Children from five up want a robot that seems to act by itself. We need a battery toy robot that rolls about the floor, lights up, makes a noise as it runs, and can be posed in play. It has a head that turns and two arms, one with a space gun. Eyes, chest, gun and a beacon on the head light up, and the light in the face changes colour.

It runs indoors on hard, level floors, among furniture and walls. When it meets something it must find its own way out, because the child is not steering. A parent or child changes the cells without tools. It will be dropped, pulled and twisted.

This is a cheap toy sold in a gift box, and cost weighs on every choice. The maker is a volume toy factory with its own toolroom, presses, moulding, finishing and hand assembly. Suppliers nearby offer machining, casting, wire and sheet work, rubber, printing, textiles, electronics, motors and fasteners.

| Need | Target or limit |
|---|---|
| Volume | 100,000 a year |
| Size, arms hanging | at most 225 high, 110 wide, 130 deep (mm) |
| Mass with cells | at most 320 g |
| Supply | two AA cells (IEC LR6, up to 14.5 × 50.5 mm), 3 V |
| Power, everything running | about 2.9 W |
| Speed on a hard floor | 0.15 to 0.25 m/s |
| Blocked by a wall | turns away within 2 s, unaided |
| Arms | from 10° behind hanging to 80° ahead; stay where put |
| Head | turns by hand at least 15° each way; stays where put |
| Parts a child can grip | stay on under a 90 N pull |
| Standards | EN 71-1, EN 62115 |

**Design reasoning**

**What the toy has to withstand**

Three cases size the robot.

- Blocked at a wall: at the 320 g limit the weight is 3.1 N. If all of it stands on two driven tyres with a friction of 0.7, each tyre slips at 1.1 N.
- A raised gun arm: I allow 25 g at 55 mm from the shoulder, so the joint must hold 0.25 N × 55 mm = 14 mN m.
- A child's pull of 90 N on head, ear, arm, gun or battery door.

**Finding a way out without a sensor**

| Option | At the brief's limits | Verdict |
|---|---|---|
| Two motors with a control circuit | needs a second gear train, a circuit and a way to sense the wall | too dear for a cheap toy |
| Fixed axle, reversed by a moving bumper | needs shift parts; acts only where the bumper is touched | more pieces, blind spots |
| Driven axle in a carrier that swivels freely | one motor, no sensor | chosen |

An upright spindle enters a round carrier and turns the axle through a 1:1 pair of bevel gears. Both wheels are fast on the axle, so the carrier can only turn if a tyre slips. That holds its heading while the body trails behind. With one wheel loose, the carrier could turn without any slip, and nothing would hold its heading at a start.

Against a wall one tyre slips and the other rolls round the spindle. The wheels' middles stand 10 mm from the spindle and the tyres have a 10 mm radius, so the carrier turns at half the spindle's speed. The body rests on the carrier through a greased ring of only 4.5 mm radius: 3.1 N × 0.15 × 4.5 mm = 2 mN m of drag.

**One motor for wheels, colour and noise**

A size 130 motor gives 0.6 mN m at 7,000 rpm. Stages of 10:30, 10:36 and 10:36 make 38.9:1, so the spindle turns at 180 rpm. Tyres of 20 mm then give 0.19 m/s. At 60 % efficiency the spindle has 0.6 × 38.9 × 0.6 = 14 mN m. The blocked case needs 1.1 N × 10 mm, plus about 1 for the ring: 12 mN m. That is enough, with little to spare.

The bevel teeth are the weak link if a child jams the wheels. A stall torque of 50 mN m at a middle radius of 4.15 mm puts 12 N on a tooth. Over face (2.4 mm along the cone), module and form factor that is 12 / (2.4 × 0.415 × 0.35) = 34 MPa, in acetal that yields near 60.

For the face, extra coloured bulbs would add 0.4 W each. Instead a clear drum, printed with green and magenta fields, turns round one bulb. On green plastic, magenta print would stop nearly all the light. Two more 10:36 stages drive it at 14 rpm, through a 2 mm rod that rises through the neck. A silvered funnel spreads its light over both eyes.

For the noise, eight ramps on the idler gear, which turns at 648 rpm, lift and drop a spring reed 86 times a second. The reed pumps a film diaphragm. This needs no amplifier or speaker.

**Cells in the back, not the foot**

Side by side on one level, the carrier (38.4), motor (20) and two cells (29) take 87 mm. The foot has about 79 mm inside along its middle. A longer foot would fit the box, but the door would then be underneath, among the wheels. Upright in the back, the cells use height that is there anyway, and their door becomes a pack of air tanks.

The price is a high mass behind. Two idlers stand 32 mm behind the seam, just past the cells' axes at 31, and skids under the toes clear the floor by 0.8 mm.

**Two shells that trap everything that moves**

The body splits into front and rear shells, closed by four 2.6 × 8 screws in tubes shaped as cannon. Their halves form the bearings of neck and shoulders, so flanges on head and arms are trapped without more fasteners. Walls are 1.6 mm.

Friction of plastic on plastic would change with wear and moulding tolerance. An O-ring in each joint, squeezed from 1.5 to 1.25 mm, holds the pose instead. The bearings flare by 0.4 mm at the seam, so that closing shells don't pinch it. I estimate 20 mN m at each shoulder against the 14 needed; this is to be tested.

Lugs on the journals meet ribs in the shells. They allow the left arm 33° back to 93° ahead. The gun arm has 16° back to 104° ahead, so that the gun clears the leg and the ear.

**Pieces and processes at 100,000 a year**

| Family | Material | Process and what it asks |
|---|---|---|
| Shells, arms, gun, trim, gear case | ABS | injection moulding; 1° draft on main walls, 3° where mould halves shut on each other; trim gets a gold or silver finish |
| Visor, lenses, beacon, colour drum | PS | injection moulding; clear or tinted; the drum is then printed |
| Gears; motor pinion | acetal; PA6 | injection moulding; module 0.5, 10-tooth pinions with shifted profiles |
| Wheels; tyres | PP; natural rubber | injection moulding; pressed in a mould, stretched on |
| Spindle, axles, rod | C10C steel, 2 mm | cut from wire, knurled where gears or wheels press on |
| Contacts, switch strips | phosphor bronze, 0.2 mm | stamped and bent |
| Reed; diaphragm | 301 spring steel; PET film | stamped; die cut |
| Junction board | FR4, 1.6 mm | two-sided printed board |

Motor, capacitor, bulbs, pins, O-rings, screws, fuses and connectors are bought.

**Current and wires**

The motor takes 0.45 A and four bulbs 0.52 A, 0.97 A in all. A resettable fuse of 1.1 A hold and 2.2 A trip guards the cells against a short. A stalled motor draws 1.2 A, so the total is only 1.7 A and that fuse may never open. The motor's branch therefore has its own, a chip on the junction board with 0.5 A hold and 1 A trip. The motor's winding has 3 V / 1.2 A = 2.5 Ω. With at most 0.5 Ω in the fuse and a full 3 V at the board, a stalled motor still draws 3 V / 3 Ω = 1 A, just enough to trip it. In play the fuse takes up to 0.45 A × 0.5 Ω = 0.23 V of the 1.9 V that turn the motor, so all that it drives runs up to 12 % slower.

A board behind the belt has a socket for each lead. The motor's has three poles, so no other socket takes its plug. Clips on the shells take the pull of head, gun arm and back off the plugs. The gun's pair passes through the hollow right shoulder. The switch sits in the heel; its moving strip bridges two fixed leaves and carries no wire.

**Order of assembly, and what can be opened**

Drive, arms, gun and face are built as separate groups. The head is cemented round the colour drum. Head with drive, then the arms, are laid in the front shell and the leads plugged in. The rear shell closes over them. Cells and door come last.

Four screws reopen the body. Arms (but for the fists, which are screwed), gun and head are cemented, and so are the bulbs, which can't be replaced.

**Check against the brief**

| Target | Verdict |
|---|---|
| Volume | moulded, stamped and bought pieces suit it; cost not yet worked out |
| Size | met: 203 high, 96 wide, about 108 deep |
| Mass | met by estimate: 265 g; to be weighed |
| Supply, power | met: two AA cells, in a bay 30.6 wide, whose stops for a cell's flat end and for the shoulder round its button are 49.7 apart, behind a snap door that needs no tool; 3 V × 0.97 A = 2.9 W |
| Speed | 0.17 to 0.19 m/s with 3 V at the junction board, but missed at 0.146 behind a main fuse of 0.2 Ω, see below; fresh and worn cells to be tested |
| Turning away | calculated 79 to 90 rpm with 3 V at the junction board, half a turn in at most 0.38 s; to be tested |
| Arm and head angles | met: arms at least 16° back and 93° ahead, head 20° each way |
| Holding a pose | to be tested |
| 90 N pull | missed at the gun and at the battery door, which is meant to open but not at a tug, see below; ears see 0.3 MPa on their cement and a shoulder journal 1.1 MPa in straight pull, but far more in bending, see below; the other joints to be tested |
| Standards | to be tested, as are drops and twists of the whole toy |

Weak spots:

- Pulled across its muzzle, the gun's hollow grip sees 90 N × 28.4 mm / 36.8 mm³ = 69 MPa, more than ABS bears. Along the barrel it sees about 32 MPa. The slim grip keeps the opening in the fist small, at that cost. Both must grow to suit a sideways pull, which is worse: its twist alone shears the grip's 1.2 mm walls, whose middle line encloses 22.8 mm², at 90 N × 28.4 mm / (2 × 22.8 mm² × 1.2 mm) = 47 MPa, about twice what ABS bears, and bending comes on top.
- The battery door's lower latch lets go at an estimated 4.5 N. For 46 g of cells that is about ten times gravity, so a hard drop may open it. The door needs a catch that stays locked until a finger slides it aside, which adds a piece, and a stronger upper latch, as a pull on the tanks falls mostly on that one. Each must be sized for the 90 N and proved by drop tests.
- The bulbs take over half the current, which shortens play on each set of cells.
- The main fuse holds only 13 % more than the running current, and the motor's 11 %; a hot room narrows that, so what both hold in the warmest room must be worked out from their makers' curves.
- The cells and the main fuse have resistance too. On worn cells, and even on fresh ones, a stalled motor may therefore draw less than the 1 A that trips its fuse. How warm it then gets is to be tested; unless it stays within EN 62115, the motor needs a thermal cut-out.
- The same resistance slows the robot. With 0.2 Ω, the main fuse would take 0.97 A × 0.2 Ω = 0.19 V. With 0.23 V in the motor's fuse, that leaves 0.146 m/s, under the 0.15 asked for. Fuses of less resistance, or bulbs that draw less, must win this back.
- Chip fuses of the motor's rating may reach 1 Ω once they have tripped. That alone would take 0.45 V and leave 0.14 m/s, so the fuse must be chosen and measured to stay within 0.5 Ω after a trip too.
- Most inner ribs have no radius at their roots, which a drop may find; those that carry load must get one.
- Pulled outward at the fist, a shoulder journal may see up to 90 N × 68 mm / 210 mm³ = 29 MPa in bending, and more in the sharp corners of its ring groove. What the shoulder pad takes off must be worked out, and the corners rounded or the journal thickened to suit.

Open points, not yet in the model that follows:

- The stouter gun grip, the door's lock and upper latch, the lost speed, the shoulder journal and the roots of loaded ribs hold up release.

design.py (build123d, millimetres) builds the pieces and their assembly, and ends with product, the parts list, where each made piece names the folder of its shop programs. Its other words: bodies: what moves as one, the first standing still; joins: how the copies of a body hold; joints: a tree, each at 0 in the pose drawn; holds_by: the pair that keeps a setting, or hand, or load; stops: copies that meet at the end of a range; couples: gears, screws, belts and cables; plucks: bent aside at the tip; rolls: how it runs on the floor; cables: drawn only; order: each copy with the way it comes from, and how far; show: about six seconds of the product at work; along: threaded on before the wire is fixed; in_place: wound, tied or threaded where it sits; yearly: how many are made in a year; spec: the ratings, loads, sizes and flows of such a product; drives: what moves each axis; tools: tool points with their payload. Part 1 of 3:

FILE: design.py
"""3366: a bump-and-go battery toy robot with lights, sound, a turning head and two posable arms.

The robot looks toward -y and holds its gun at -x. The seam of its shells is the plane y = 0.

Pieces of the back are drawn as if they faced the front, and are turned round when they are placed."""
import math
from functools import cache

from build123d import *


# ---- Mouldings
WALL = 1.6
DRAFT = 1.0
LEAST_DRAFT = 0.6  # ribs, pins and bores
SHUT_OFF = 3  # the lean of an opening's edge, where the halves of a mould shut on each other
COVE = WALL / 2  # the radius in the corners of the rooms inside
VESTIGE = 0.6  # the room that is left for the stub of a gate
PEG_D, PEG_HOLE_D = 2.4, 2.5  # cemented pegs
LEAD_IN = 0.3  # on pegs, spigots, shafts and bores

# ---- Pose
HEAD_TURN, NECK_SWING = 6, 20
RIGHT_ARM_LIFT, LEFT_ARM_LIFT = 4, -6  # forward from hanging

# ---- Body. An outline lists corners (u, v) or (u, v, radius).
# A block is (x0, x1, z0, z1, face, edge radius); its face is a depth from the seam, or (depth, z) from the bottom up.
BODY_TOP, COLLAR_TOP, COLLAR_D = 135.6, 137, 39
SHOULDER_Z, SHOULDER_X, SHOULDER_PAD_D = 118.5, 31.6, 30
HIP_X, YOKE_X, CHEST_X, LEG_X = 25.6, 30.6, 22.9, 26.2
BELT_DEPTH, BACK_DEPTH = 22.6, 23.5
SHIN = [(24.2, 32.3), (18.2, 62)]
CALF = [(30.2, 14), (21, 63)]
INSTEP = [(32.6, 14), (32.6, 29.4, 4.5), (*SHIN[0], 0.8), SHIN[1]]
GROOVE_X, GROOVE_DEPTH = 3.4, 0.7
FRONT_BLOCKS = [
    (-HIP_X, HIP_X, 55.2, 130, 19.9, 1),  # hips and waist
    (-YOKE_X, YOKE_X, 95.6, 134, [(19.5, 94), (25, 103), (25, 136)], 0),  # yoke
    (-CHEST_X, CHEST_X, 72, 100, BELT_DEPTH, 0.6),  # bed of the belt
    (-15, 15, 56, 80, 21.3, 0.6),  # crotch
    (-9.4, 9.4, 56.4, 78, [(20.6, 55), (BELT_DEPTH, 61), (BELT_DEPTH, 80)], 0),  # its middle panel
    (-LEG_X + 0.2, LEG_X - 0.2, 17, 60, [(d - GROOVE_DEPTH, *rest) for d, *rest in INSTEP], 0),  # legs
]
CHEST_PAD = (CHEST_X + 0.3, YOKE_X + 0.2, 95.4, 134.2, [(20, 94), (32, 113.6), (25.8, 136)], 1)
SIDE_PANEL, SCALLOP = (29.8, YOKE_X + 0.75, 99, 131, [(18, 97), (27, 113), (22.5, 133)]), (19, 113.6, 4.4)  # scallop: depth of its round end, height, radius
HIP_POD, HIP_POD_DEPTH = (20, 28.8, 73.5, 82.5), (15.5, 13)  # ahead of the seam and behind it
FRONT_RELIEF = [
    (GROOVE_X, LEG_X, 17, 56.5, INSTEP, 0.6),  # shin and instep
    (20, HIP_X + 0.7, 72.3, 80.3, 22.2, 0.6),  # belt band
    (24, 27.3, 81, 92, [(14.8, 80), (13.6, 93)], 0.7),  # aerial of the hip pod
    (24, 27.3, 69.5, 75, [(14.6, 68), (15, 76)], 0.7),  # pin under the pod
    (25, LEG_X + 0.6, 20, 52, [(17, 18), (14, 54)], 0),  # steps on the leg's side
    (25, LEG_X + 1.1, 20, 41, [(9, 18), (7, 43)], 0),
    (30.8, 32.9, 7, 18.5, [(32, 5), (29, 20)], 0.3),  # side panel of the foot
]
REAR_BLOCKS = [
    (-HIP_X, HIP_X, 53.5, 130, 22.7, 1),  # hips and waist
    (-YOKE_X - 0.2, YOKE_X + 0.2, 95.6, 134.2, BACK_DEPTH, 1.2),  # yoke
    (-CHEST_X, CHEST_X, 120, BODY_TOP, BACK_DEPTH, 1),  # nape
    (-17.6, 17.6, 60.4, 128, BACK_DEPTH, 0),  # floor of the cell bay
    (-LEG_X, LEG_X, 17, 60, CALF, 0.8),  # legs
]
REAR_RELIEF = [
    (-15.4, 15.4, 134.5, COLLAR_TOP + 0.1, BACK_DEPTH - 0.1, 0.8),  # step behind the neck
    (24, 27.3, 81, 92, [(12.3, 80), (11, 93)], 0.7),  # aerial of the hip pod
    (25, LEG_X + 0.6, 20, 52, [(21, 18), (17, 54)], 0),  # steps on the leg's side
    (25, LEG_X + 1.1, 20, 41, [(12, 18), (10, 43)], 0),
    (30.8, 32.9, 7, 18.5, [(29, 5), (27, 20)], 0.3),  # side panel of the foot
]
SKIRT_Z, BASE_TOP, BASE_X, BASE_LEAN = 2.7, 26.8, 32.8, 3
TOE_X, TOE_DEPTH, TOE_R, TOE_TOP, NOTCH_DEPTH = 17.7, 34.3, 14.6, 19.3, 38.5
HEEL_DEPTH = 34.5
BUMPER_X, BUMPER_DEPTH, BUMPER_BOW, BUMPER_TOP = 28.4, 43.5, 110, [(45, 13), (33, 19.8)]
CHEST_BOW, CHEST_Z = 105, (92, BODY_TOP)
CHEST_FACE = [(30.2, 90), (30.2, 123.3), (26.6, 137)]
CHEST_LIPS = [(92, 94.2), (131.8, BODY_TOP)]
TILE_COUNT, TILE_PITCH, TILE_SIZE, TILE_RISE, TILE_Z = (18, 9), (2.45, 4.1), (1.4, 3.1), 0.45, 113
LENS_D, LENS_KEY_R = 25.8, 11.4
STAR_R, STAR_RISE, LENS_RINGS = (11, 5), 0.3, (7, 10)  # points and notches of the star on the lens, and the beads round it
LAMP_Z, LAMP_DEPTH, LAMP_HOLE_D, BEZEL_D = 112.3, 30, 24.4, 30.4
SHOULDER_TUBE, BASE_TUBE = (27, 138.6, 19, 11), (35.2, 18, 8, 12)  # x, z, length ahead of the seam and behind it
TUBE_D, TUBE_REAR_D, TUBE_BORE_D, TUBE_FLOOR, TUBE_SPIGOT = 6.2, 9, 5.6, 3, (4.4, 1)
TUBE_SADDLE = (22.4, 29.8, 133)  # x0, x1 and foot of the saddle that merges a rear tube into its shoulder
SHELL_SCREW = (2.6, 8)
RAIL_X, RAIL_HEIGHT = 28.6, 1.5
SILL_X, FRONT_SILL_LEAN, REAR_SILL_LEAN = 30, SHUT_OFF, 7  # the rails under the floor plate widen from the seam; the rear ones run on into the bumper
# Neck and shoulders hold their pose by O-rings, which the split bearings squeeze radially by a sixth as the shell screws are driven.
RING_CORD, RING_SQUEEZE, RING_GROOVE, BEARING_PLAY, FLARE = 1.5, 0.25, 2, 0.3, 0.4  # the bearings flare at the seam
SHOULDER_RING_D, JOURNAL_BORE_D, RUB_R = 14, 9.6, 13  # the arm bears on its pad out to RUB_R
JOURNAL_D = SHOULDER_RING_D + 2 * (RING_CORD - RING_SQUEEZE) - BEARING_PLAY
FLANGE_R, FLANGE_X = 10.8, (26, 29)  # a full flange keeps the arm in the body
LEFT_LUG_WIDTH, RIGHT_LUG_WIDTH, LUG_R, STOP_RIB, STOP_R = 7.4, 8.5, 13.3, 3, 11.1
LEFT_ARM_MIDDLE, RIGHT_ARM_MIDDLE = 30, 44  # middle of the swing; the right arm stops before its gun meets the leg or the turned head's ear
SWITCH_Z, SWITCH_TRAVEL, KNOB_SIZE = 22.3, 4, (4.6, 3.6)
SWITCH_ARROW = [(7, 23.9), (10.6, 22), (7, 22.8)]  # beside the knob
CLIP_X, CLIP_SLOT, FRONT_CLIP, REAR_CLIP = 20.5, (2.1, 5), (92, 1), (58, 11)  # wire clips: the slot's width and depth; height and depth of the mouth

# ---- Cell bay for two AA cells (IEC LR6, 14.5 x 50.5 at most)
CELL_X, CELL_DEPTH, CELL_Z, CELL_D, CELL_LENGTH = 7.5, 31, 69.6, 14.3, 50.3
BAY_X, BAY_Z, BAY_STEP_Z, BAY_DEPTH = 15.3, (63.6, 125.7), 88.5, 38.8
BAY_WALL, TANK_R, TANK_TOP, TANK_STRAP_Z = 1.7, 9.2, 127.3, 106.7
PACK_BOX = (-7.3, 7.3, 97.5, 124, 41.4)
PACK_GRILLE, PACK_KEYS = (7, 1.5), (5, 3, 1.9)  # counts and pitch
THUMB_RING = (6, 69.5, 79, 1.3)  # half width, bottom, top, width of its bead
CHEVRON = [(0, 72), (3.2, 74.4), (3.2, 75.7), (0, 73.3), (-3.2, 75.7), (-3.2, 74.4)]
LATCH_WIDTH, LATCH_WINDOW, LATCH_THICK, LATCH_BARB, LATCH_RAMP = 6, 5.4, (1.1, 2.1), 0.8, 50  # wide at the root; its window in the bay's floor; thick at tip and root
WING, WING_CORE = (16, 23.4, 66, 117), (17.3, 21.7, 67, 115)
WING_FACE = [(23, 64), (31, 73), (33.2, 88), (33.2, 92), (30.6, 103), (25.4, 118)]
HOSE_D, HOSE_PATH, HOSE_RINGS = 4.2, [(19.8, 26.3, 114.5), (20.9, 30.3, 103), (18.8, 32.9, 91.5)], 17
# Each contact gives 2.1 N a mm and bears 2 mm: cells of 49.2 to 50.5 press it 1.05 to 1.7, and a dropped cell lands on a rib at 1.9.
CONTACT_GAP, CONTACT_WIDTH, CONTACT_TAB, CONTACT_BEND_R, STRIP = 3.6, 8, 4, 0.9, 0.2
CELL_STOP_X, CELL_STOP_GAP, CELL_BUTTON = (12, 13.6), 0.3, 1.2

# ---- Head
HEAD_Z, HEAD_R, HEAD_HALF_HEIGHT = 162.6, 31.3, 26
NECK_D, NECK_FLANGE_D, NECK_FLANGE_Z = 37, 32.4, (131.6, 133.7)
NECK_RING_D, NECK_RING_Z = 24, 135.5
NECK_JOURNAL_D = NECK_RING_D + 2 * (RING_CORD - RING_SQUEEZE) - BEARING_PLAY
NECK_LUG, NECK_STOP = (3, 19.2), 2.4  # half width and reach of the lug, and the ribs that it meets
EAR_X, EAR_D, EAR_STEP, EAR_TIP_D, EAR_LENGTH, EAR_STUB_D = 30.6, 22.6, 7, 19.2, 13.6, 19.2
HEAD_PEG_AT = (22, 177.2)  # the halves are pegged and cemented
FRAME, FRAME_DEPTH, FRAME_BOW = (24.8, 150.6, 173.8), 31.6, 56
WINDOW = (21, 153.7, 170.5)
STRAP = (28.6, 156.5, 169.5, 22.5)
MOUTH, MOUTH_DEPTH, MOUTH_RIBS, MOUTH_PITCH = (8.9, 145.8, 156.4), 33.4, 4, 1.9
VISOR, VISOR_THICK = (22.3, 153, 171.4), 1.4
MIRROR_THROAT, MIRROR_DEPTH, MIRROR_WALL = (7.5, 155, 169.4), 12, 1.2
EYE_X, EYE_D, FACET = 10.2, 15.4, (2.1, 3.8, 0.5)
HEAD_BANDS = [(11.2, 2), (16.6, 0.7)]  # half width and rise
HEAD_RIBS = [(-6.2, -4), (4, 6.2)]
CROWN_SEAT_Z, CROWN_HOLE_D = 186.2, 17.6
CROWN_PLAN = [(12.4, -0.2), (12.6, -13.5, 1), (10, -23.4, 1)]
CROWN_TOP = [(-2, 189.1), (9.8, 189.1), (13.6, 187.6), (25, 180.9)]
CROWN_SLATS, SLAT_PITCH, CROWN_RIVETS = 4, 2, [(9.6, -2.6), (8.2, -8)]  # on the slope
CROWN_RING_D, CROWN_RING_TOP = 23.2, 190.2
CROWN_WING, WING_RISE = (10, 18.4, -11.5, 3.2), 1.8
SOCKETS, SOCKET_D, SOCKET_TOP = [(15.5, -8), (15.5, 0)], 4.4, 188.6
BEACON_D, BEACON_FLANGE_D, HEIGHT, FLUTES = 19.2, 20.7, 203, 20
BULB_D, BULB_LENGTH = 4.2, 13
EYE_BULB_Z, BEACON_BULB_Z, BULB_SEAT, BULB_LEDGE = 174.4, 180.4, 1.8, 0.8  # the feet of the bulbs, each on a ledge in a bridge of its own

# ---- Trim
BELT = [(8.5, 64, 1), (8.5, 72.4), (24, 72.4, 1), (24, 79.9, 1), (18.2, 79.9), (18.2, 82), (21.3, 82, 0.5), (21.3, 91.2, 0.5)]
BADGE, BADGE_Z, NUMBER_PAD = (30, 19, 4.7), 85.6, (7, 65.2, 71.2)  # badge: width and the half axes of its oval
LABEL_RIM = (0.7, 0.3)  # width and height, round the badge and the number
BELT_PEGS = [(-14, 76.2), (14, 76.2)]
KNEE_X, KNEE_HALF_WIDTH, KNEE_FLANGE_X = 15.7, 10.3, 3.8
KNEE = dict(face=SHIN, bottom=32.6, ribs=5, pitch=3.7, bulge=7.8, cap=3.4)
REAR_KNEE = dict(face=CALF, bottom=34.6, ribs=5, pitch=3.9, bulge=4.6, cap=0)
KNEE_RIB, KNEE_PEGS_Z = 2.5, (39.5, 47)

# ---- Arms: outlines are (y, z) from the shoulder axis, with the arm hanging
ARM_BACK, ARM_SEAM, ARM_OUT = 32.4, 34.4, 45.2
COVER_PEGS, ARM_WIRE_Y = [(0, 9), (3.5, -9)], -1.5
# The elbow reaches into the upper arm and into the fist with a spigot each. Cemented on the arm's plate, they make both seams closed boxes.
UPPER_SPIGOT, WRIST_SPIGOT = (-6.9, 7.7, -23, -13, 9.1), (-7, 7, -1.5, 11, 5.8)  # u0, u1, root, end, height
KEY_RIB, BEARER = (1.4, 2), (6, 9.2, 10.6)  # ribs that locate the spigots on the plate, and that close the fist on the wrist's
BAND_R, BAND_X, COVER_R, SHANK = 16.2, (33, 38.6), 14.7, (-8.6, 9.4, -22)
STUB_D, STUB_Z, STUB_X = 4.4, -3, 47.8
ELBOW = [(-8.4, -22.1), (9.2, -22.1), (10.2, -38, 5), (-4.3, -51.9), (-19.6, -43.7), (-9.2, -30.5, 3)]  # it ends in the last rib, clear of the fist's gates
UPPER_RIBS = [((-9.8, z), (10.7, z)) for z in (-23.2, -26.2, -29.2)]
FOREARM_RIBS = [((-12, -32.1), (6.6, -43.4)), ((-14.8, -35.5), (3.4, -46.2)), ((-17.6, -39), (0.3, -49)), ((-20.4, -42.5), (-2.9, -51.8))]
ARM_RIB, ARM_RIB_RISE = 1.9, 1
ELBOW_SCREW_AT, ARM_SCREW = (1.5, -35.5), (2.2, 8)
WRIST, FOREARM_LEAN = (-12.4, -48.4), 28
# The hand is drawn across the forearm (forward) and along it, from the wrist.
HAND = [(-9.4, 0), (9.4, 0), (11.6, 9, 4), (11, 22, 2), (9.4, 24.6, 1), (-5.5, 25.4, 2), (-11, 19, 3), (-12.6, 8, 4)]
HAND_BACK, PALM, PALM_SEAT = [(-2, 7.4), (14, 11.9), (28, 5.6)], [(-2, 5), (28, 5)], 3.15  # length from the wrist, height over the seam
GUN_HAND_BACK = [(-2, 7.4), (14, 9.2), (28, 5.6)]
FINGER_LINES = (-5.4, -0.4, 4.6)  # across the knuckles
FOREFINGER, FOREFINGER_DEPTH = [(10.4, 13), (13.4, 6.2), (19.6, 5.6), (21, 2.2), (27, 2.2), (27, 13)], 0.3  # a step in the fist's front
HAND_SCREW_AT = (0, 18.5)
TONGUE = [(WRIST_SPIGOT[1], -2), (WRIST_SPIGOT[1], WRIST_SPIGOT[3]), (4, HAND_SCREW_AT[1] + 3, 1.2)]

# ---- Gun: outlines are (height over the barrel's axis, length from the breech)
GUN_AT, GUN_LEAN = (20.8, -0.6), 11  # in the hand
GUN_BOX, GUN_BOX_HALF = [(-9, 4, 0.6), (6.6, 4, 0.6), (6, 19.5, 0.6), (-9, 19.5, 0.6)], 5.6
BARREL_D, BARREL_RIB_D, BARREL_RIBS, BARREL_PITCH, BARREL_START = 8.6, 11.8, 4, 2.8, 21.2
GUN_KNOB_AT, GUN_RIBS, GUN_RIB_PITCH = (0.6, 9.6), 3, 1.9  # on the side plates
MUZZLE_D, BELL_START, RIM_START, GUN_LENGTH = 21.2, 31.8, 37, 41.4
GUN_SCREW_AT, GUN_LUG_D, GUN_LUG_HALF, GUN_SCREW_SEAT, GUN_SCREW = (3, 0.8), 6.8, 3.6, 1.5, (1.7, 5)
MUZZLE_LENS_D, GUN_PEG_AT = 19, (2.6, 7.8)
GRIP_AT, GRIP_WIDTH, GRIP_HALF, GRIP_FOOT, GRIP_SEAT, GRIP_SLOPE = 13, 7, 2.6, -17.2, -12.2, 0.24

# ---- Drive, all of it
# Motor, 7000 rpm under load: 10:30 crown, 10:36 through an idler, 10:36, gives 39:1 and 180 rpm at the spindle.
# Wheels of 20 make that 0.19 m/s. Two more 10:36 stages turn the colour drum at 14 rpm.
MODULE, PINION_TEETH, WHEEL_TEETH, CROWN_TEETH, BEVEL_TEETH, BACKLASH = 0.5, 10, 36, 30, 20, 0.06
PINION_SHIFT, WHEEL_SHIFT, ADDENDUM = 0.4, -0.25, 1.24  # in modules; the teeth still overlap with the bores pushed apart
STAGE_CENTRES, IDLER_CENTRES = 11.6, 17.9
WHEEL_FACE, PINION_FACE, GEAR_HEIGHT, GEAR_STEP, FIRST_GEAR_Z = 2, 4, 5.5, 3, 25
SHAFT_D, RUNNING_D, PRESSED_D, PIN_SEAT_D, GEAR_BOSS_D = 2, 2.15, 1.95, 1.98, 4
SPINDLE_AT, CROWN_AT, ROD_AT = (0, -11), (-12.5, 18.4), (0, 0)
MOTOR_Z, MOTOR_WIDTH, MOTOR_FLATS, MOTOR_LENGTH, TERMINAL_Y = 14.5, 20, 15, 25, 6.8  # size 130
CROWN_RING, CROWN_ROOT, CROWN_FOOT, CROWN_GEAR_TOP, DRUM_GEAR_HUB = (7.3, 8.6), 3.35, 13.5, 27.6, 2.5
FLOOR_Z, FLOOR_X, SKID_AT, SKID_Z = 4.6, 30.3, (24.3, -35), 0.8
SOUND_HOLES = (15, -39, 2.2, 4)  # under each toe: x, y, size, and the radius of their ring
DECK_Z, LID_Z, PLATE = 23, 37, 1.5
CASE = [(23.7, -20.4, 1.6), (23.7, 16.6, 1.6), (17.1, 23.2, 1.6)]
POSTS, POST_D, CASE_SCREW = [(21.2, -19), (21.2, 4)], 4.8, (2.2, 8)
SOCKET_RIM, SOCKET_SLOT, FLOOR_HOLE_D = 1.1, 0.8, 2.6  # round the gear case's rear legs; what the slotted one is longer than wide; for the legs' screws
CARRIER_D, CARRIER_FLANGE_D, CARRIER_Z, CARRIER_WALL, CARRIER_SCREW_Y = 36, 38.4, (3, 21.9), 1.4, 12.4
THRUST_R, BOSS_TOP = 4.5, DECK_Z - 0.4  # the weight rests on a small greased ring, so that the body trails freely behind the carrier
TYRE_STRETCH = 0.4
TYRE_D, RIM_D, WHEEL_X, WHEEL_WIDTH, HUB_END, AXLE_LENGTH = 20, 16.4, 7.5, 5, 13, 35.4
SADDLE_HALF, AXLE_FLOAT = 1.8, 0.15  # the axle runs in saddles from the hubs out to the wall
BEVEL_FACE, BEVEL_BACK, BEVEL_HUB = 1.7, 0.5, 2.3  # the teeth run on straight behind the heel, so that their ends fill
IDLER_D, IDLER_WIDTH, IDLER_X, IDLER_Y, TAIL_X = 11, 4, 18.2, 32, 17.8
IDLER_HUB, IDLER_SEAT_D = 5, 2.3  # the hubs are blind, and stop on the axle's ends; the seats let its knurl pass
SPINDLE_Z, ROD_Z = (13.3, 38.5), (23, 152)  # the spindle ends flush with its bevel gear
DRUM_D, DRUM_Z, DRUM_HUB_Z, DRUM_BORE_D = 20, (152, 171), 146, 2.1  # it slips over the knurl, and is cemented
SOUND_REACH, DIAPHRAGM_D, FILM, REED, REED_WIDTH = 13, 18, 0.1, 0.2, 4  # from the sound gear to the diaphragm's middle
RATCHET_TEETH, RATCHET_R, RATCHET_TOOTH = 8, 5.4, (2.4, 3, 0.7)  # on the sound gear's face: width, length and lift
REED_ROOT, REED_PEGS = (12.4, 8, 4.6), (10.1, 2)  # from the diaphragm's middle to the root's end, its width and length; to its pegs, and aside
LIP_Y, LIP_TOP, LIP_X, SLIDER_Y, SLIDER, KNOB_END = 28.6, 23.9, 6, 30.4, (9.5, 4.4, 1.3), 38.5
SWITCH_POST_X, SWITCH_PEG_D, SWITCH_PLATE_X = 18.2, 2, 20.6
LEAF_REACH, LEAF_WIDTH, LEAF_TAIL, STRIP_BEND_R = 12.3, 4, 3.9, 0.6  # the leaves lie so far to each side of the knob
NECK_WIRE_X, WIRE_D = 7, 1
MOTOR_PADS, IDLER_BRIDGES, CROWN_PIN, GEAR_PIN = (7, 17), [(16.3, 1), (9, -1)], (7, 30), (DECK_Z, 14)
WIPER_PEG_X, WIPER_WIDTH, STAKE_D, STAKE_HEAD_D = 2.6, 3.6, 1.5, 2.2
SLIDER_STOP = 1.6  # the staked heads land on the switch plate before a finger can flatten the wiper
BULB_LEAD, FUSE_PITCH = (1, 2.5), 5.1
AXLE_Z = TYRE_D / 2

# ---- Junction board, upright behind the belt, with JST PH sockets that face the open back
BOARD_SIDE, BOARD_THICK, BOARD_DEPTH, BOARD_Z, BOARD_SCREW_V, BOARD_HOLE_D = 28, 1.6, 13, 78, 10, 2.4
PH_PITCH, PH_PIN_HOLE, PH_BODY, PH_HEIGHT, PH_MATED = 2, 0.75, (1.95, -2.8, 1.7), 6, 8  # body: past the end pins, and both sides of their row
SOCKET_X, SOCKET_ROW = 8.5, 8
BOARD_SOCKETS = {"cells": (-SOCKET_X, SOCKET_ROW, 2), "gun": (-SOCKET_X, 0, 2), "beacon": (-SOCKET_X, -SOCKET_ROW, 2),  # u, v (down), poles
                 "eyes": (SOCKET_X, -SOCKET_ROW, 2), "chest": (SOCKET_X, 0, 2), "motor": (SOCKET_X, SOCKET_ROW, 3)}


def meeting(a, to_a, b, to_b, side):
    """The point at given distances from a and b, to the left (side 1) or the right of the way from a to b."""
    span = math.dist(a, b)
    turn = math.atan2(b[1] - a[1], b[0] - a[0]) + side * math.acos((to_a**2 + span**2 - to_b**2) / (2 * to_a * span))
    return a[0] + to_a * math.cos(turn), a[1] + to_a * math.sin(turn)


SECOND_AT = meeting(SPINDLE_AT, STAGE_CENTRES, ROD_AT, STAGE_CENTRES, 1)
TAKE_OFF_AT = meeting(SPINDLE_AT, STAGE_CENTRES, ROD_AT, STAGE_CENTRES, -1)
IDLER_GEAR_AT = meeting(CROWN_AT, STAGE_CENTRES, SECOND_AT, IDLER_CENTRES, 1)
SOUND_AT = (IDLER_GEAR_AT[0] + SOUND_REACH, IDLER_GEAR_AT[1])
KNOB_X = SWITCH_TRAVEL / 2
LEVELS = [FIRST_GEAR_Z + k * GEAR_STEP for k in range(4)]
LOOSE_GEARS = [(IDLER_GEAR_AT, LEVELS[0]), (SECOND_AT, LEVELS[0]), (TAKE_OFF_AT, LEVELS[2])]

FRONT = Plane.XZ  # u = x, v = z, looking forward
SIDE = Plane((0, 0, 0), x_dir=(0, -1, 0), z_dir=(-1, 0, 0))  # u = depth ahead of the seam, v = z
ABOUT_FACE = Rot(0, 0, 180)


# ---- Features
def outline(corners, inset=0):
    """A sketch through the corners, with its sides moved in by inset."""
    spots = [Vector(*c[:2]) for c in corners]
    radii = [c[2] if len(c) > 2 else 0 for c in corners]
    if sum(a.cross(b).Z for a, b in zip(spots, spots[1:] + spots[:1])) < 0:
        spots, radii = spots[::-1], radii[::-1]
    moved = []
    for before, spot, after, r in zip(spots[-1:] + spots[:-1], spots, spots[1:] + spots[:1], radii):
        a, b = (Vector(-way.Y, way.X).normalized() for way in (spot - before, after - spot))
        moved.append((spot + (a + b) * (inset / (1 + a.dot(b))), r - math.copysign(1, a.cross(b).Z) * inset if r else 0))
    with BuildSketch() as sketch:
        Polygon(*[spot for spot, _ in moved], align=None)
        for spot, r in moved:
            if r > 0.25:
                fillet(sketch.vertices().sort_by_distance(spot)[0], r)
    return sketch.sketch


def polar(r, angle):
    return r * math.cos(angle), r * math.sin(angle)


def oblong(u0, u1, v0, v1, r=0):
    return [(u0, v0, r), (u1, v0, r), (u1, v1, r), (u0, v1, r)]


def twin(half):
    """An outline from its right half."""
    return half + [(-u, *rest) for u, *rest in half[::-1]]


def prism(plane, profile, height, inset=0, edge=0, taper=DRAFT):
    """A drafted extrusion from the plane, with its top edge rounded."""
    with BuildPart() as part:
        extrude(outline(profile, inset) if isinstance(profile, list) else profile, height)
        if taper:
            draft(part.faces().filter_by(lambda f: abs(f.normal_at().Z) < 0.1), Plane.XY, taper)
        if edge:
            fillet(part.faces().sort_by(Axis.Z)[-1].edges(), edge)
    return plane * part.part


def through(plane, corners, inset=0, reach=70):
    """A straight extrusion to both sides of the plane."""
    return prism(plane.offset(-reach), corners, 2 * reach, inset, taper=0)


def turned(plane, corners, inset=0, arc=360):
    """A revolve of the corners (radius, height) about the plane's normal."""
    with BuildPart() as part:
        revolve(Plane.XZ * outline(corners, inset), Axis.Z, arc)
    return plane * part.part


def pin(plane, at, d, height, edge=0, taper=LEAST_DRAFT):
    """A round boss, peg or core pin that stands on the plane."""
    top = d / 2 - height * math.tan(math.radians(taper))
    return turned(plane.shift_origin(plane.from_local_coords(at)), [(0, 0), (d / 2, 0), (top, height, edge), (0, height)])


def lead_in(plane, d):
    """The chamfer at the mouth of a bore that starts on the plane."""
    return turned(plane, [(0, 0), (d / 2 + LEAD_IN, 0), (d / 2, LEAD_IN), (0, LEAD_IN)])


def gate_flat(d):
    """A flat on a rim that lies in a close seat, on which it is gated."""
    return through(Plane.XY, oblong(d / 2 - VESTIGE + 0.1, d, -d, d))


def level(z, up=1):
    """The plane at height z, looking up or (up -1, v = -y) down."""
    return Plane((0, 0, z), x_dir=(1, 0, 0), z_dir=(0, 0, up))


def ahead(depth, way=1):
    """The plane at a depth ahead of the seam, looking forward or (way -1, u = -x) back."""
    return Plane((0, -depth, 0), x_dir=(way, 0, 0), z_dir=(0, -way, 0))


def beside(x, way=1):
    """The plane at x, looking to +x or (way -1, u = -y) to -x."""
    return Plane((x, 0, 0), x_dir=(0, way, 0), z_dir=(way, 0, 0))


def pair(solid):
    return [solid, solid.mirror(Plane.YZ)]


def cut(*solids):
    add(list(solids), mode=Mode.SUBTRACT)


def mirrored(shape):
    with BuildPart() as part:
        mirror(shape, about=Plane.YZ)
    return part.part


def common(first, *others):
    with BuildPart() as part:
        add(first)
        for other in others:
            add(other, mode=Mode.INTERSECT)
    return part.part


def slab(x0, x1, z0, z1, depth=60, inset=0, taper=DRAFT):
    return prism(FRONT, oblong(x0, x1, z0, z1), depth, inset, taper=taper)


def coved(form, inset=WALL, radius=COVE):
    """A form that stands on the seam. Moved in by a whole wall it is a room, and its corners are rounded, but for those on the skirt's open edge."""
    if inset < WALL:
        return form
    with BuildPart() as part:
        add(form)
        fillet([e for e in part.edges() if e.center().Y < -0.01 and e.center().Z > FLOOR_Z and sharp(part.part, e)], radius)
    return part.part


def room_outline(corners, wall=WALL):
    """The corners of a moulding, opened so that its room has space for a cove in each."""
    return [(u, v, max([*r, wall + COVE + 0.5])) for u, v, *r in corners]


def block(x0, x1, z0, z1, face, edge=0, inset=0):
    """A drafted block that stands on the seam and ends in the face."""
    face = face if isinstance(face, list) else [(face, z0 - 5), (face, z1 + 5)]
    with BuildPart() as part:
        add(slab(x0, x1, z0, z1, max(p[0] for p in face) + 1, inset))
        add(through(SIDE, [(-5, face[0][1]), *face, (-5, face[-1][1])], inset), mode=Mode.INTERSECT)
        if edge and not inset:
            fillet([e for e in part.edges() if e.center().Y < -0.01 and sharp(part.part, e)], edge)
    return coved(part.part, inset)


def sharp(solid, edge):
    """Whether two faces meet at more than 30 degrees along the edge."""
    a, b = (f.normal_at(edge @ 0.5) for f in solid.faces() if any(edge.is_same(e) for e in f.edges()))
    return a.get_angle(b) > 30


def bowed(face, radius, inset=0):
    """All that lies behind a face (depth, z) which is bowed about an upright axis."""
    back = radius - max(d for d, _ in face)
    corners = [(radius - 45, face[0][1]), *[(d + back, z) for d, z in face], (radius - 45, face[-1][1])]
    return turned(Plane((0, back, 0), x_dir=(-1, 0, 0), z_dir=(0, 0, 1)), corners, inset, 180)


def depth_at(face, z):
    (d0, z0), (d1, z1) = face
    return d0 + (d1 - d0) * (z - z0) / (z1 - z0)


def pilot_d(screw):
    return round(0.8 * screw[0], 1)


# ---- Body shells
def skirt_limits(top, inset):
    """The base seen from the side: its open lower edge rises a little from the seam, for draft."""
    rise = math.tan(math.radians(LEAST_DRAFT))
    return through(SIDE, [(0, SKIRT_Z), (60, SKIRT_Z + 60 * rise), (60, top[-1][1] - inset), *[(d, z - inset) for d, z in top[::-1]]])


@cache
def toes(inset=0):
    with BuildPart() as part:
        with BuildSketch() as plan:
            with BuildLine():
                r, side = TOE_R - inset, TOE_X + TOE_R - inset
                notch = (TOE_X - math.sqrt(r**2 - (NOTCH_DEPTH - inset - TOE_DEPTH) ** 2), inset - NOTCH_DEPTH)
                Polyline((0, 5), (BASE_X - inset + 0.07, 5), (side, -TOE_DEPTH))
                ThreePointArc((side, -TOE_DEPTH), (TOE_X, -TOE_DEPTH - r), notch)
                Line(notch, (0, notch[1]))
                mirror(about=Plane.YZ)
            make_face()
        extrude(amount=BASE_TOP + 3)
        draft(part.faces().filter_by(lambda f: abs(f.normal_at().Z) < 0.1), Plane.XY.offset(SKIRT_Z), BASE_LEAN)
        add(skirt_limits([(0, BASE_TOP), (52, TOE_TOP - 0.5)], inset), mode=Mode.INTERSECT)
        if inset in (0, WALL):
            top = part.faces().sort_by(Axis.Z)[-1]
            fillet([e for e in top.edges() if e.center().Y < -1], COVE if inset else 1.2)
    return part.part


@cache
def heel(inset=0):
    with BuildPart() as part:
        add(prism(level(SKIRT_Z), twin([(BASE_X + 0.07, 5), (BASE_X - 0.5, -HEEL_DEPTH, 3.6)]), BASE_TOP, inset, taper=BASE_LEAN))
        add(skirt_limits([(0, BASE_TOP), (52, BASE_TOP - 0.9)], inset), mode=Mode.INTERSECT)
        if inset in (0, WALL):
            fillet([e for e in part.faces().sort_by(Axis.Z)[-1].edges() if e.center().Y < -1], COVE if inset else 1.2)
        (d1, z1), (d0, z0) = BUMPER_TOP
        add(coved(common(slab(-BUMPER_X, BUMPER_X, -5, 30, inset=inset), bowed([(BUMPER_DEPTH, -5), (BUMPER_DEPTH, 30)], BUMPER_BOW, inset),
                         skirt_limits([(0, z0 + 0.6), (d0, z0), (d1, z1)], inset * 1.15)), inset))
    return part.part


def chest(inset=0, z=CHEST_Z, rise=0):
    return coved(common(slab(-CHEST_X, CHEST_X, *z, inset=inset), bowed(CHEST_FACE, CHEST_BOW, inset - rise)), inset)


@cache
def front_form(inset=0):
    """The front shell as one solid; with an inset, the room inside it."""
    with BuildPart() as part:
        add([block(*b, inset) for b in FRONT_BLOCKS])
        add(pair(block(*CHEST_PAD, inset)))
        add(pair(block(*HIP_POD, HIP_POD_DEPTH[0], 1, inset)))
        add([chest(inset), toes(inset)])
    return part.part


@cache
def rear_form(inset=0):
    with BuildPart() as part:
        add([block(*b, inset) for b in REAR_BLOCKS])
        add(pair(block(*HIP_POD, HIP_POD_DEPTH[1], 1, inset)))
        add(heel(inset))
    return part.part


def split_bearing(plane, journal_d, length):
    """A bore whose halves flare toward the seam (u = 0), so that they close over an O-ring without pinching it."""
    r = (journal_d + BEARING_PLAY) / 2
    return [pin(plane, (0, 0), 2 * r, length, taper=0), prism(plane, [(0, r + FLARE), (4, r - 1.2), (4, 1.2 - r), (0, -r - FLARE), (-4, 1.2 - r), (-4, r - 1.2)], length, taper=0)]


def seam_notches():
    """Half of the neck's bearing and of each shoulder's."""
    shoulder = split_bearing(beside(SHOULDER_X - 4).shift_origin((SHOULDER_X - 4, 0, SHOULDER_Z)), JOURNAL_D, 6)
    return [*split_bearing(Plane((0, 0, BODY_TOP - 4), x_dir=(0, 1, 0)), NECK_JOURNAL_D, 8), *[notch for half in shoulder for notch in pair(half)]]


def seam_fittings(relief):
    """What both shells carry outside: the neck's collar, the shoulder pads, and their relief."""
    collar = common(pin(level(BODY_TOP - 1), (0, 0), COLLAR_D, 4, taper=0), slab(-30, 30, BODY_TOP - 1.2, COLLAR_TOP, 25, taper=LEAST_DRAFT))
    pad = common(pin(beside(YOKE_X - 0.6), (0, SHOULDER_Z), SHOULDER_PAD_D, 4, taper=0), slab(YOKE_X - 1, SHOULDER_X, 95, 140, 20, taper=LEAST_DRAFT))
    sides = [s for b in relief for s in (pair(block(*b)) if b[0] > 0 else [block(*b)])]
    return [collar, *pair(pad), *sides]


def inside_ribs(form, reach, clip, sill_lean):
    """Rails for the floor plate, the stops of the arms, and slotted clips that grip the wires beside the wall."""
    root = 45 * math.tan(math.radians(LEAST_DRAFT))
    play = reach * math.tan(math.radians(LEAST_DRAFT)) + 0.02
    low, high = FLOOR_Z - play, FLOOR_Z + WALL + play
    stop, (z, mouth), (slot, deep) = STOP_RIB / 2 + (35 - STOP_R) * math.tan(math.radians(LEAST_DRAFT)), clip, CLIP_SLOT
    way_in = prism(ahead(mouth + deep, -1), oblong(-CLIP_X - slot / 2, -CLIP_X + slot / 2, z - 2, z + 2), deep + 1, taper=-DRAFT)
    sill = through(Plane.XY, [(SILL_X, 0), (SILL_X - 45 * math.tan(math.radians(sill_lean)), -45), (40, -45), (40, 0)])
    ribs = [common(prism(ahead(45, -1), oblong(-40, 0, -2, low + root), 45, taper=LEAST_DRAFT), sill),
            prism(ahead(45, -1), oblong(-40, -RAIL_X + root, high - root, high + RAIL_HEIGHT + root), 45, taper=LEAST_DRAFT),
            prism(ahead(35, -1), oblong(-34, -FLANGE_X[0] + 2, SHOULDER_Z - stop, SHOULDER_Z + stop), 35 - STOP_R, taper=LEAST_DRAFT),
            prism(ahead(25, -1), oblong(-30, -CLIP_X + 3.2, z - 0.8, z + 0.8), 25 - mouth, taper=LEAST_DRAFT) - way_in]
    return [common(rib, form(WALL / 2)) for one in ribs for rib in pair(one)]


def knee_holes():
    return [pin(ahead(15), (side * KNEE_X, z), PEG_HOLE_D, 15, taper=0) for side in (1, -1) for z in KNEE_PEGS_Z]


def neck_stop_x():
    """Where the corner of the neck's lug stands at the end of its swing."""
    a = math.radians(NECK_SWING)
    return NECK_LUG[0] * math.cos(a) + NECK_LUG[1] * math.sin(a)


def side_panel():
    """The raised panel on the chest's side, with a scallop that opens toward the front."""
    end, z, r = SCALLOP
    return block(*SIDE_PANEL) - through(SIDE, [(end, z - r, r - 0.2), (35, z - r - 0.5), (35, z + r + 0.5), (end, z + r, r - 0.2)])


def make_front_shell():
    with BuildPart() as part:
        add(front_form())
        add(seam_fittings(FRONT_RELIEF))
        add(pair(side_panel()))
        add([chest(z=lip, rise=0.9) for lip in CHEST_LIPS])
        for x, z, length, _ in (SHOULDER_TUBE, BASE_TUBE):  # screw bosses, shaped as cannon
            add(pair(pin(FRONT, (x, z), TUBE_D, length, edge=2.4)))
            add(pair(pin(ahead(0, -1), (x, z), *TUBE_SPIGOT, LEAD_IN)))
        add(pair(slab(SHOULDER_TUBE[0] - 1.6, SHOULDER_TUBE[0] + 1.6, 133, SHOULDER_TUBE[1], SHOULDER_TUBE[2] - 3)))
        add(pair(slab(31, BASE_TUBE[0], BASE_TUBE[1] - 1.6, BASE_TUBE[1] + 1.6, BASE_TUBE[2] - 3)))
        cut(front_form(WALL))
        add(inside_ribs(front_form, 41, FRONT_CLIP, FRONT_SILL_LEAN))
        for z in (BOARD_Z - BOARD_SCREW_V, BOARD_Z + BOARD_SCREW_V):  # bosses of the junction board
            add(pin(ahead(BELT_DEPTH - WALL, -1), (0, z), POST_D, BELT_DEPTH - WALL - BOARD_DEPTH))
            cut(pin(ahead(BOARD_DEPTH), (0, z), pilot_d(CASE_SCREW) + 0.05, BELT_DEPTH - WALL - BOARD_DEPTH, taper=0.5))
        stop = prism(ahead(30, -1), oblong(neck_stop_x() - 0.15, neck_stop_x() + NECK_STOP, NECK_FLANGE_Z[0], BODY_TOP), 16, taper=LEAST_DRAFT)
        add([common(s, front_form(WALL / 2)) for s in pair(stop)])
        with BuildSketch() as tiles:
            with GridLocations(*TILE_PITCH, *TILE_COUNT):
                Rectangle(*TILE_SIZE)
            with Locations((0, LAMP_Z - TILE_Z)):
                Circle(BEZEL_D / 2 + 0.3, mode=Mode.SUBTRACT)
            whole = [f for f in tiles.faces() if f.area > 2]
        skin = chest(rise=TILE_RISE) - bowed(CHEST_FACE, CHEST_BOW, 0.5)
        add(common(skin, prism(ahead(20).shift_origin((0, -20, TILE_Z)), Sketch(whole), 15, taper=0)), clean=False)
        add(pin(ahead(LAMP_DEPTH - 2.2), (0, LAMP_Z), BEZEL_D - 0.6, 2.2))  # seat of the reflector
        cut(pin(ahead(LAMP_DEPTH), (0, LAMP_Z), BEZEL_D + 0.3, 3, taper=0), pin(ahead(20), (0, LAMP_Z), LAMP_HOLE_D, 15, taper=0))
        cut(*seam_notches(), *knee_holes(), *[pin(ahead(15), at, PEG_HOLE_D, 15, taper=0) for at in BELT_PEGS])
        for x, z, length, _ in (SHOULDER_TUBE, BASE_TUBE):
            cut(*pair(pin(ahead(-TUBE_SPIGOT[1]), (x, z), pilot_d(SHELL_SCREW) + 0.05, length + TUBE_SPIGOT[1] - 2.2, taper=0.5)))
    return part.part


def bay_windows():
    """Through the bay's floor: windows for the door's latches, and slots for the tabs of the contacts."""
    half = LATCH_WINDOW / 2
    holes = [oblong(-half, half, BAY_Z[0] - 0.1, BAY_Z[0] + 2.3), oblong(-half, half, BAY_Z[1] - 2.3, BAY_Z[1] + 0.1)]
    for x in (-CELL_X, CELL_X):
        for z, way in ((CELL_Z - CONTACT_GAP, 1), (CELL_Z + CELL_LENGTH + CONTACT_GAP, -1)):
            holes.append(oblong(x - CONTACT_TAB / 2 - 0.05, x + CONTACT_TAB / 2 + 0.05, z, z + way * 1.1))
    return [prism(ahead(BACK_DEPTH - 3), h, 3, taper=0) for h in holes]


def cell_bay():
    """The room of the cells, with its corners coved but beside the latches' windows."""
    floor, half = ahead(BACK_DEPTH), LATCH_WINDOW / 2
    room = prism(floor, oblong(-BAY_X, BAY_X, *BAY_Z), 20, taper=-LEAST_DRAFT)
    return [coved(room), common(room, prism(floor, oblong(-half, half, BAY_Z[0] - 1, BAY_Z[1] + 1), 2 * COVE, taper=0))]


def hose():
    """A ribbed air hose on the wing beside the bay."""
    path, r = Edge.make_three_point_arc(*[(x, -d, z) for x, d, z in HOSE_PATH]), HOSE_D / 2
    with BuildPart() as part:
        for k in range(HOSE_RINGS):
            add(turned(Plane(path @ (k / (HOSE_RINGS - 1))), [(0, -1), (r - 0.55, -1), (r, -0.25), (r, 0.25), (r - 0.55, 1), (0, 1)]))
    return part.part


def switch_slot():
    half = (KNOB_SIZE[0] + SWITCH_TRAVEL) / 2
    return prism(ahead(HEEL_DEPTH - 4), oblong(-half, half, SWITCH_Z - KNOB_SIZE[1] / 2 - 0.1, SWITCH_Z + KNOB_SIZE[1] / 2 + 0.1, 0.6), 4, taper=0)


def spigot_seats():
    return [seat for x, z, *_ in (SHOULDER_TUBE, BASE_TUBE) for seat in pair(pin(FRONT, (x, z), TUBE_SPIGOT[0] + 0.15, TUBE_SPIGOT[1] + 0.05, taper=0))]


def cell_stops():
    """Ribs that a dropped cell lands on, by its flat end or its shoulder, before it can flatten a contact."""
    low, high = CELL_Z - CELL_STOP_GAP, CELL_Z + CELL_LENGTH + CELL_STOP_GAP
    spans = [(1, BAY_Z[0] - 0.5, low), (1, high - CELL_BUTTON, BAY_Z[1] + 0.5), (-1, BAY_Z[0] - 0.5, low + CELL_BUTTON), (-1, high, BAY_Z[1] + 0.5)]
    return [prism(ahead(BACK_DEPTH), oblong(side * CELL_STOP_X[0], side * CELL_STOP_X[1], z0, z1), CELL_DEPTH - BACK_DEPTH, taper=LEAST_DRAFT) for side, z0, z1 in spans]


def switch_post():
    """A pillar in the heel, with a peg for the switch plate."""
    wall = ahead(HEEL_DEPTH, -1)
    pillar = prism(wall, oblong(SWITCH_POST_X - 1.7, SWITCH_POST_X + 1.7, SWITCH_Z - 2, BASE_TOP), HEEL_DEPTH - LIP_Y)
    return common(pillar, heel(WALL / 2)) + pin(ahead(LIP_Y, -1), (SWITCH_POST_X, SWITCH_Z), SWITCH_PEG_D, PLATE + LEAD_IN, LEAD_IN)

def make_rear_shell():
    floor, outer = ahead(BACK_DEPTH), BAY_X + BAY_WALL
    with BuildPart() as part:
        add(rear_form())
        add(seam_fittings(REAR_RELIEF))
        for x, z, _, length in (SHOULDER_TUBE, BASE_TUBE):
            add(pair(pin(FRONT, (x, z), TUBE_REAR_D, length, edge=0.5)))
        add(pair(slab(*TUBE_SADDLE, SHOULDER_TUBE[1], SHOULDER_TUBE[3] - 0.6)))
        add(pair(block(*WING, WING_FACE)))
        add(pair(hose()))
        add(pair(prism(ahead(HEEL_DEPTH - 1.6), SWITCH_ARROW, 0.85, taper=0)))
        cut(rear_form(WALL))
        add(inside_ribs(rear_form, 31, REAR_CLIP, REAR_SILL_LEAN))
        add(pair(switch_post()))
        add(prism(floor, oblong(-outer, outer, BAY_Z[0] - 2.4, BAY_Z[1] + BAY_WALL), CELL_DEPTH - BACK_DEPTH, taper=LEAST_DRAFT))
        add(prism(floor, oblong(-outer, outer, BAY_Z[0] - 2.4, BAY_STEP_Z), BAY_DEPTH - BACK_DEPTH, taper=LEAST_DRAFT))
        cut(*cell_bay())
        cut(prism(ahead(CELL_DEPTH), oblong(-outer - 0.15, outer + 0.15, BAY_STEP_Z, BAY_Z[1]), 10, taper=-DRAFT))  # room for the door
        for z0, z1 in ((BAY_Z[0] - 0.5, CELL_Z - CONTACT_GAP), (CELL_Z + CELL_LENGTH + CONTACT_GAP, BAY_Z[1] + 0.5)):  # ribs behind the contacts
            add(pair(prism(floor, oblong(CELL_X - 0.9, CELL_X + 0.9, z0, z1), 6, taper=LEAST_DRAFT)))
        add(cell_stops())
        cut(prism(ahead(BAY_DEPTH - 3), oblong(-5.5, 5.5, BAY_Z[0] - 4, BAY_Z[0] + 1), 4, taper=-DRAFT))  # notch for a fingernail
        cut(*pair(coved(common(prism(ahead(BACK_DEPTH - 4), oblong(*WING_CORE), 14), block(*WING, WING_FACE, inset=WALL - 0.3)))))
        cut(*seam_notches(), *knee_holes(), *bay_windows(), switch_slot())
        for x, z, _, length in (SHOULDER_TUBE, BASE_TUBE):
            cut(*pair(pin(ahead(TUBE_FLOOR), (x, z), TUBE_BORE_D, BACK_DEPTH + 10, taper=-LEAST_DRAFT)))
            cut(*pair(pin(FRONT, (x, z), SHELL_SCREW[0] + 0.2, length, taper=0)))
        cut(*spigot_seats())
    return part.part


# ---- Head
def ball(grow=0):
    """The front half of the head's flattened ball."""
    with BuildPart() as part:
        with BuildSketch(Plane.XZ):
            with Locations((0, HEAD_Z)):
                Ellipse(HEAD_R + grow, HEAD_HALF_HEIGHT + grow)
            split(bisect_by=Plane.YZ, keep=Keep.BOTTOM)
        revolve(axis=Axis.Z, revolution_arc=180)
    return part.part


def upright(d, z0, z1):
    """Half of an upright cylinder, with drafted ends."""
    return common(pin(level(z0 - 1), (0, 0), d, z1 - z0 + 2, taper=0), slab(-40, 40, z0, z1, d / 2 + 1, taper=LEAST_DRAFT))


def lying(d, half):
    """Half of a cylinder along the ears' axis, with drafted ends."""
    return common(pin(beside(-half - 1), (0, HEAD_Z), d, 2 * half + 2, taper=0), slab(-half, half, 140, 185, d / 2 + 1, taper=LEAST_DRAFT))


@cache
def skull(inset=0):
    """What both halves of the head share: ball, neck, journal and the stubs for the ears."""
    with BuildPart() as part:
        add(ball(-inset))
        add(slab(-EAR_X + 0.3, EAR_X - 0.3, COLLAR_TOP + 2, CROWN_SEAT_Z - inset + 0.2 if inset else 195, 40), mode=Mode.INTERSECT)
        add(coved(upright(NECK_D - 2 * inset, COLLAR_TOP + 0.1 + inset, 147), inset))
        add(coved(upright(NECK_RING_D - 2 * inset + 0.4 if inset else NECK_JOURNAL_D, NECK_FLANGE_Z[0] + inset, 146), inset))
        add(coved(lying(EAR_D - 0.6 - 2 * inset, EAR_X - inset), inset))
        add(coved(lying(EAR_STUB_D - 2 * inset, EAR_X + 5 - inset), inset))
        if not inset:
            add(upright(NECK_FLANGE_D, *NECK_FLANGE_Z))
            root, r, half = NECK_RING_D / 2, NECK_JOURNAL_D / 2 + 0.1, RING_GROOVE / 2
            cut(turned(level(NECK_RING_Z), [(root, 0.1 - half), (r, -half), (r, half), (root, half - 0.1)]))
    return part.part


def frame_face(inset=0):
    return bowed([(FRAME_DEPTH, 130), (FRAME_DEPTH, 195)], FRAME_BOW, inset)


@cache
def face_form(inset=0):
    with BuildPart() as part:
        with BuildPart() as frame:
            add(prism(FRONT, oblong(-FRAME[0], FRAME[0], *FRAME[1:], 3.2), 35, inset))
            add(frame_face(inset), mode=Mode.INTERSECT)
            if inset in (0, WALL):  # inside, the visor leaves room for half a cove
                fillet(frame.faces().sort_by(Axis.Y)[0].edges(), COVE / 2 if inset else 1.2)
        add(skull(inset))
        x, z0, z1, depth = STRAP
        add(coved(common(slab(-x, x, z0, z1, 30, inset), through(Plane.XY, twin([(x + 2, 3), (x + 2, -depth + 8), (x - 6, -depth - 3)]), inset, 200)), inset))
        mouth = prism(ahead(15), oblong(-MOUTH[0], MOUTH[0], *MOUTH[1:], 4.6), MOUTH_DEPTH - 15 - inset, inset, edge=0 if inset else 1.4)
        add(coved(mouth, inset))
    return part.part


def head_notches():
    """Half holes on the seam: for the beacon's bulb and the crown's pegs, the rod, and the bulbs' wires."""
    return [pin(level(CROWN_SEAT_Z - 2.6), (0, 0), CROWN_HOLE_D, 8, taper=0),
            common(pin(level(CROWN_SEAT_Z - 1), (0, 0), CROWN_RING_D + 0.3, 8, taper=0), prism(ahead(-1), oblong(-20, 20, CROWN_SEAT_Z - 0.2, 200), 20, taper=LEAST_DRAFT)),
            *pair(pin(level(180), SOCKETS[1], PEG_HOLE_D, 10, taper=0)),
            pin(level(130), (0, 0), SHAFT_D + 0.3, 5, taper=0), pin(level(130), (NECK_WIRE_X, 0), 4.4, 5, taper=0), pin(level(130), (-NECK_WIRE_X, 0), 4.4, 5, taper=0)]


def bulb_bridge(foot, way, rise=0):
    """Half of a bridge across the head, with a socket and a ledge for a bulb that stands (way 1) or hangs from it."""
    low, high = sorted((foot - way * BULB_LEDGE, foot + way * BULB_SEAT))
    with BuildPart() as part:
        add(prism(ahead(32, -1), oblong(-4, 4, low - 0.33, high + 0.33), 32, taper=LEAST_DRAFT))
        add(ball(rise - WALL / 2), mode=Mode.INTERSECT)
        cut(pin(level(foot, way), (0, 0), BULB_D + 0.1, 4, taper=0), pin(level(foot, -way), (0, 0), BULB_D - 1.2, 4, taper=0))
    return part.part


def head_fittings(rise=0):
    """The bridges of the eyes' bulb and the beacon's, and the bosses of the pegs."""
    boss = common(pin(ahead(20, -1), HEAD_PEG_AT, POST_D, 20), ball(-WALL / 2))
    return [bulb_bridge(EYE_BULB_Z, -1, rise), bulb_bridge(BEACON_BULB_Z, 1, rise), *pair(boss)]


def make_head_front():
    with BuildPart() as part:
        add(face_form())
        for k in range(MOUTH_RIBS):
            z = (MOUTH[1] + MOUTH[2]) / 2 + MOUTH_PITCH * (k - (MOUTH_RIBS - 1) / 2)
            half = 6.6 if 0 < k < MOUTH_RIBS - 1 else 5.2
            add(prism(ahead(MOUTH_DEPTH - 0.5), oblong(-half, half, z - 0.55, z + 0.55), 1.1, edge=0.4, taper=5))
        add(slab(-NECK_LUG[0] - 0.2, NECK_LUG[0] + 0.2, *NECK_FLANGE_Z, NECK_LUG[1], taper=LEAST_DRAFT))  # stop lug
        cut(face_form(WALL))
        add(head_fittings())
        cut(visor_opening(), *head_notches(), *pair(pin(FRONT, HEAD_PEG_AT, PEG_HOLE_D, 5)))
    return part.part


def visor_opening():
    with BuildSketch() as window:
        add(outline(oblong(-WINDOW[0], WINDOW[0], *WINDOW[1:], 2)))
        add(outline(oblong(-MOUTH[0], MOUTH[0], *MOUTH[1:], 4.6)), mode=Mode.SUBTRACT)
    return common(prism(ahead(20), window.sketch, 20, taper=0), frame_face(-1))


def gate_relief():
    """A nick in the crown's seat, hidden behind the ring, so that the vestige of the plate's gate touches nothing."""
    return prism(ahead(CROWN_RING_D / 2 - 1), oblong(-2, 2, CROWN_SEAT_Z, CROWN_RING_TOP), 1.1 + VESTIGE, taper=SHUT_OFF)


def make_head_rear():
    with BuildPart() as part:
        add(skull())
        for half, rise in HEAD_BANDS:
            add(common(ball(rise), slab(-half, half, 141, 195, 40)))
        for z0, z1 in HEAD_RIBS:
            add(common(ball(0.5), slab(-EAR_X + 1, EAR_X - 1, HEAD_Z + z0 - 0.3, HEAD_Z + z1 + 0.3, 40, taper=LEAST_DRAFT)))
        half, rise = HEAD_BANDS[0]
        cut(skull(WALL), common(ball(rise - WALL - 0.2), slab(WALL - half, half - WALL, 146, CROWN_SEAT_Z - WALL, 40)))
        add(head_fittings(rise))
        add(pair(pin(ahead(0, -1), HEAD_PEG_AT, PEG_D, 3, LEAD_IN)))
        cut(*head_notches(), gate_relief())
    return part.part


def facet(wide, high, rise):
    """A blunt diamond."""
    return Solid.make_loft([outline([(wide / 2, 0), (0, high / 2), (-wide / 2, 0), (0, -high / 2)], 0.05).wire(),
                            Pos(0, 0, rise) * outline([(wide / 14, 0), (0, high / 14), (-wide / 14, 0), (0, -high / 14)]).wire()], ruled=True)


def make_visor():
    """A bowed clear pane behind the frame, with two faceted eyes."""
    tilt = math.degrees(math.asin(EYE_X / (FRAME_BOW - WALL)))
    hub = Pos(0, FRAME_BOW - FRAME_DEPTH, (WINDOW[1] + WINDOW[2]) / 2 + 0.3)
    wide, high, rise = FACET
    spots = [(wide * (i + j % 2 / 2), high * j / 2) for i in range(-5, 5) for j in range(-4, 5)]
    spots = [(u, v) for u, v in spots if max(math.hypot(abs(u) + wide / 2, v), math.hypot(u, abs(v) + high / 2)) < EYE_D / 2]
    diamond = facet(wide, high, rise)
    with BuildPart() as part:
        add(prism(ahead(15), oblong(-VISOR[0], *VISOR, 1.5), 20, taper=0))
        add(frame_face(WALL + 0.03), mode=Mode.INTERSECT)
        cut(frame_face(WALL + VISOR_THICK))
        for side in (1, -1):
            eye = Plane(hub * Rot(0, 0, side * tilt) * ahead(FRAME_BOW - WALL - 0.9).location)
            add(pin(eye, (0, 0), EYE_D, 1.1, taper=15))
            with Locations(eye.offset(1.1)), Locations(*spots):
                add(diamond)
    return part.part


def eye_funnel(inset=0):
    """From the visor's rim back to the colour drum."""
    rim = FRAME_DEPTH - WALL - VISOR_THICK - (FRAME_BOW - math.sqrt(FRAME_BOW**2 - VISOR[0] ** 2)) - 1.8
    with BuildPart() as part:
        loft([ahead(depth) * outline(oblong(-x, x, z0, z1), inset * slant).face()
              for depth, (x, z0, z1), slant in ((MIRROR_DEPTH, MIRROR_THROAT, 1.4), (rim, (VISOR[0] - 0.3, VISOR[1] + 0.2, VISOR[2] - 0.2), 1.4), (FRAME_DEPTH, VISOR, 1))], ruled=True)
    return part.part


def make_eye_mirror():
    """A silvered funnel that spreads the drum's light over both eyes."""
    with BuildPart() as part:
        add(common(eye_funnel(), frame_face(WALL + VISOR_THICK)))
        cut(eye_funnel(MIRROR_WALL))
    return part.part


def make_ear():
    """A stepped cap, cemented over the stubs of both halves of the head."""
    r, tip, bore = EAR_D / 2, EAR_TIP_D / 2, EAR_STUB_D / 2 + 0.05
    with BuildPart() as part:
        add(turned(Plane.XY, [(bore + 0.4, 0), (r, 0), (r - 0.12, EAR_STEP, 0.5), (tip, EAR_STEP), (tip - 0.12, EAR_LENGTH, 0.7), (tip - 2.6, EAR_LENGTH),
                              (tip - 2.9, EAR_LENGTH - 0.5), (3.3, EAR_LENGTH - 0.5), (3, EAR_LENGTH), (0, EAR_LENGTH), (0, EAR_LENGTH - 1.9),
                              (tip - WALL - 0.1, EAR_LENGTH - 1.9, 0.5), (tip - WALL, EAR_STEP - WALL), (bore, EAR_STEP - WALL), (bore + 0.06, 0.4)]))
    return part.part


def crown_bed():
    """The head under the crown plate."""
    with BuildPart() as part:
        add([ball(0.03), ABOUT_FACE * ball(HEAD_BANDS[1][1] + 0.03)])
        cut(pin(level(CROWN_SEAT_Z + 0.03), (0, 0), CROWN_RING_D + 0.1, 8, taper=0))
    return part.part
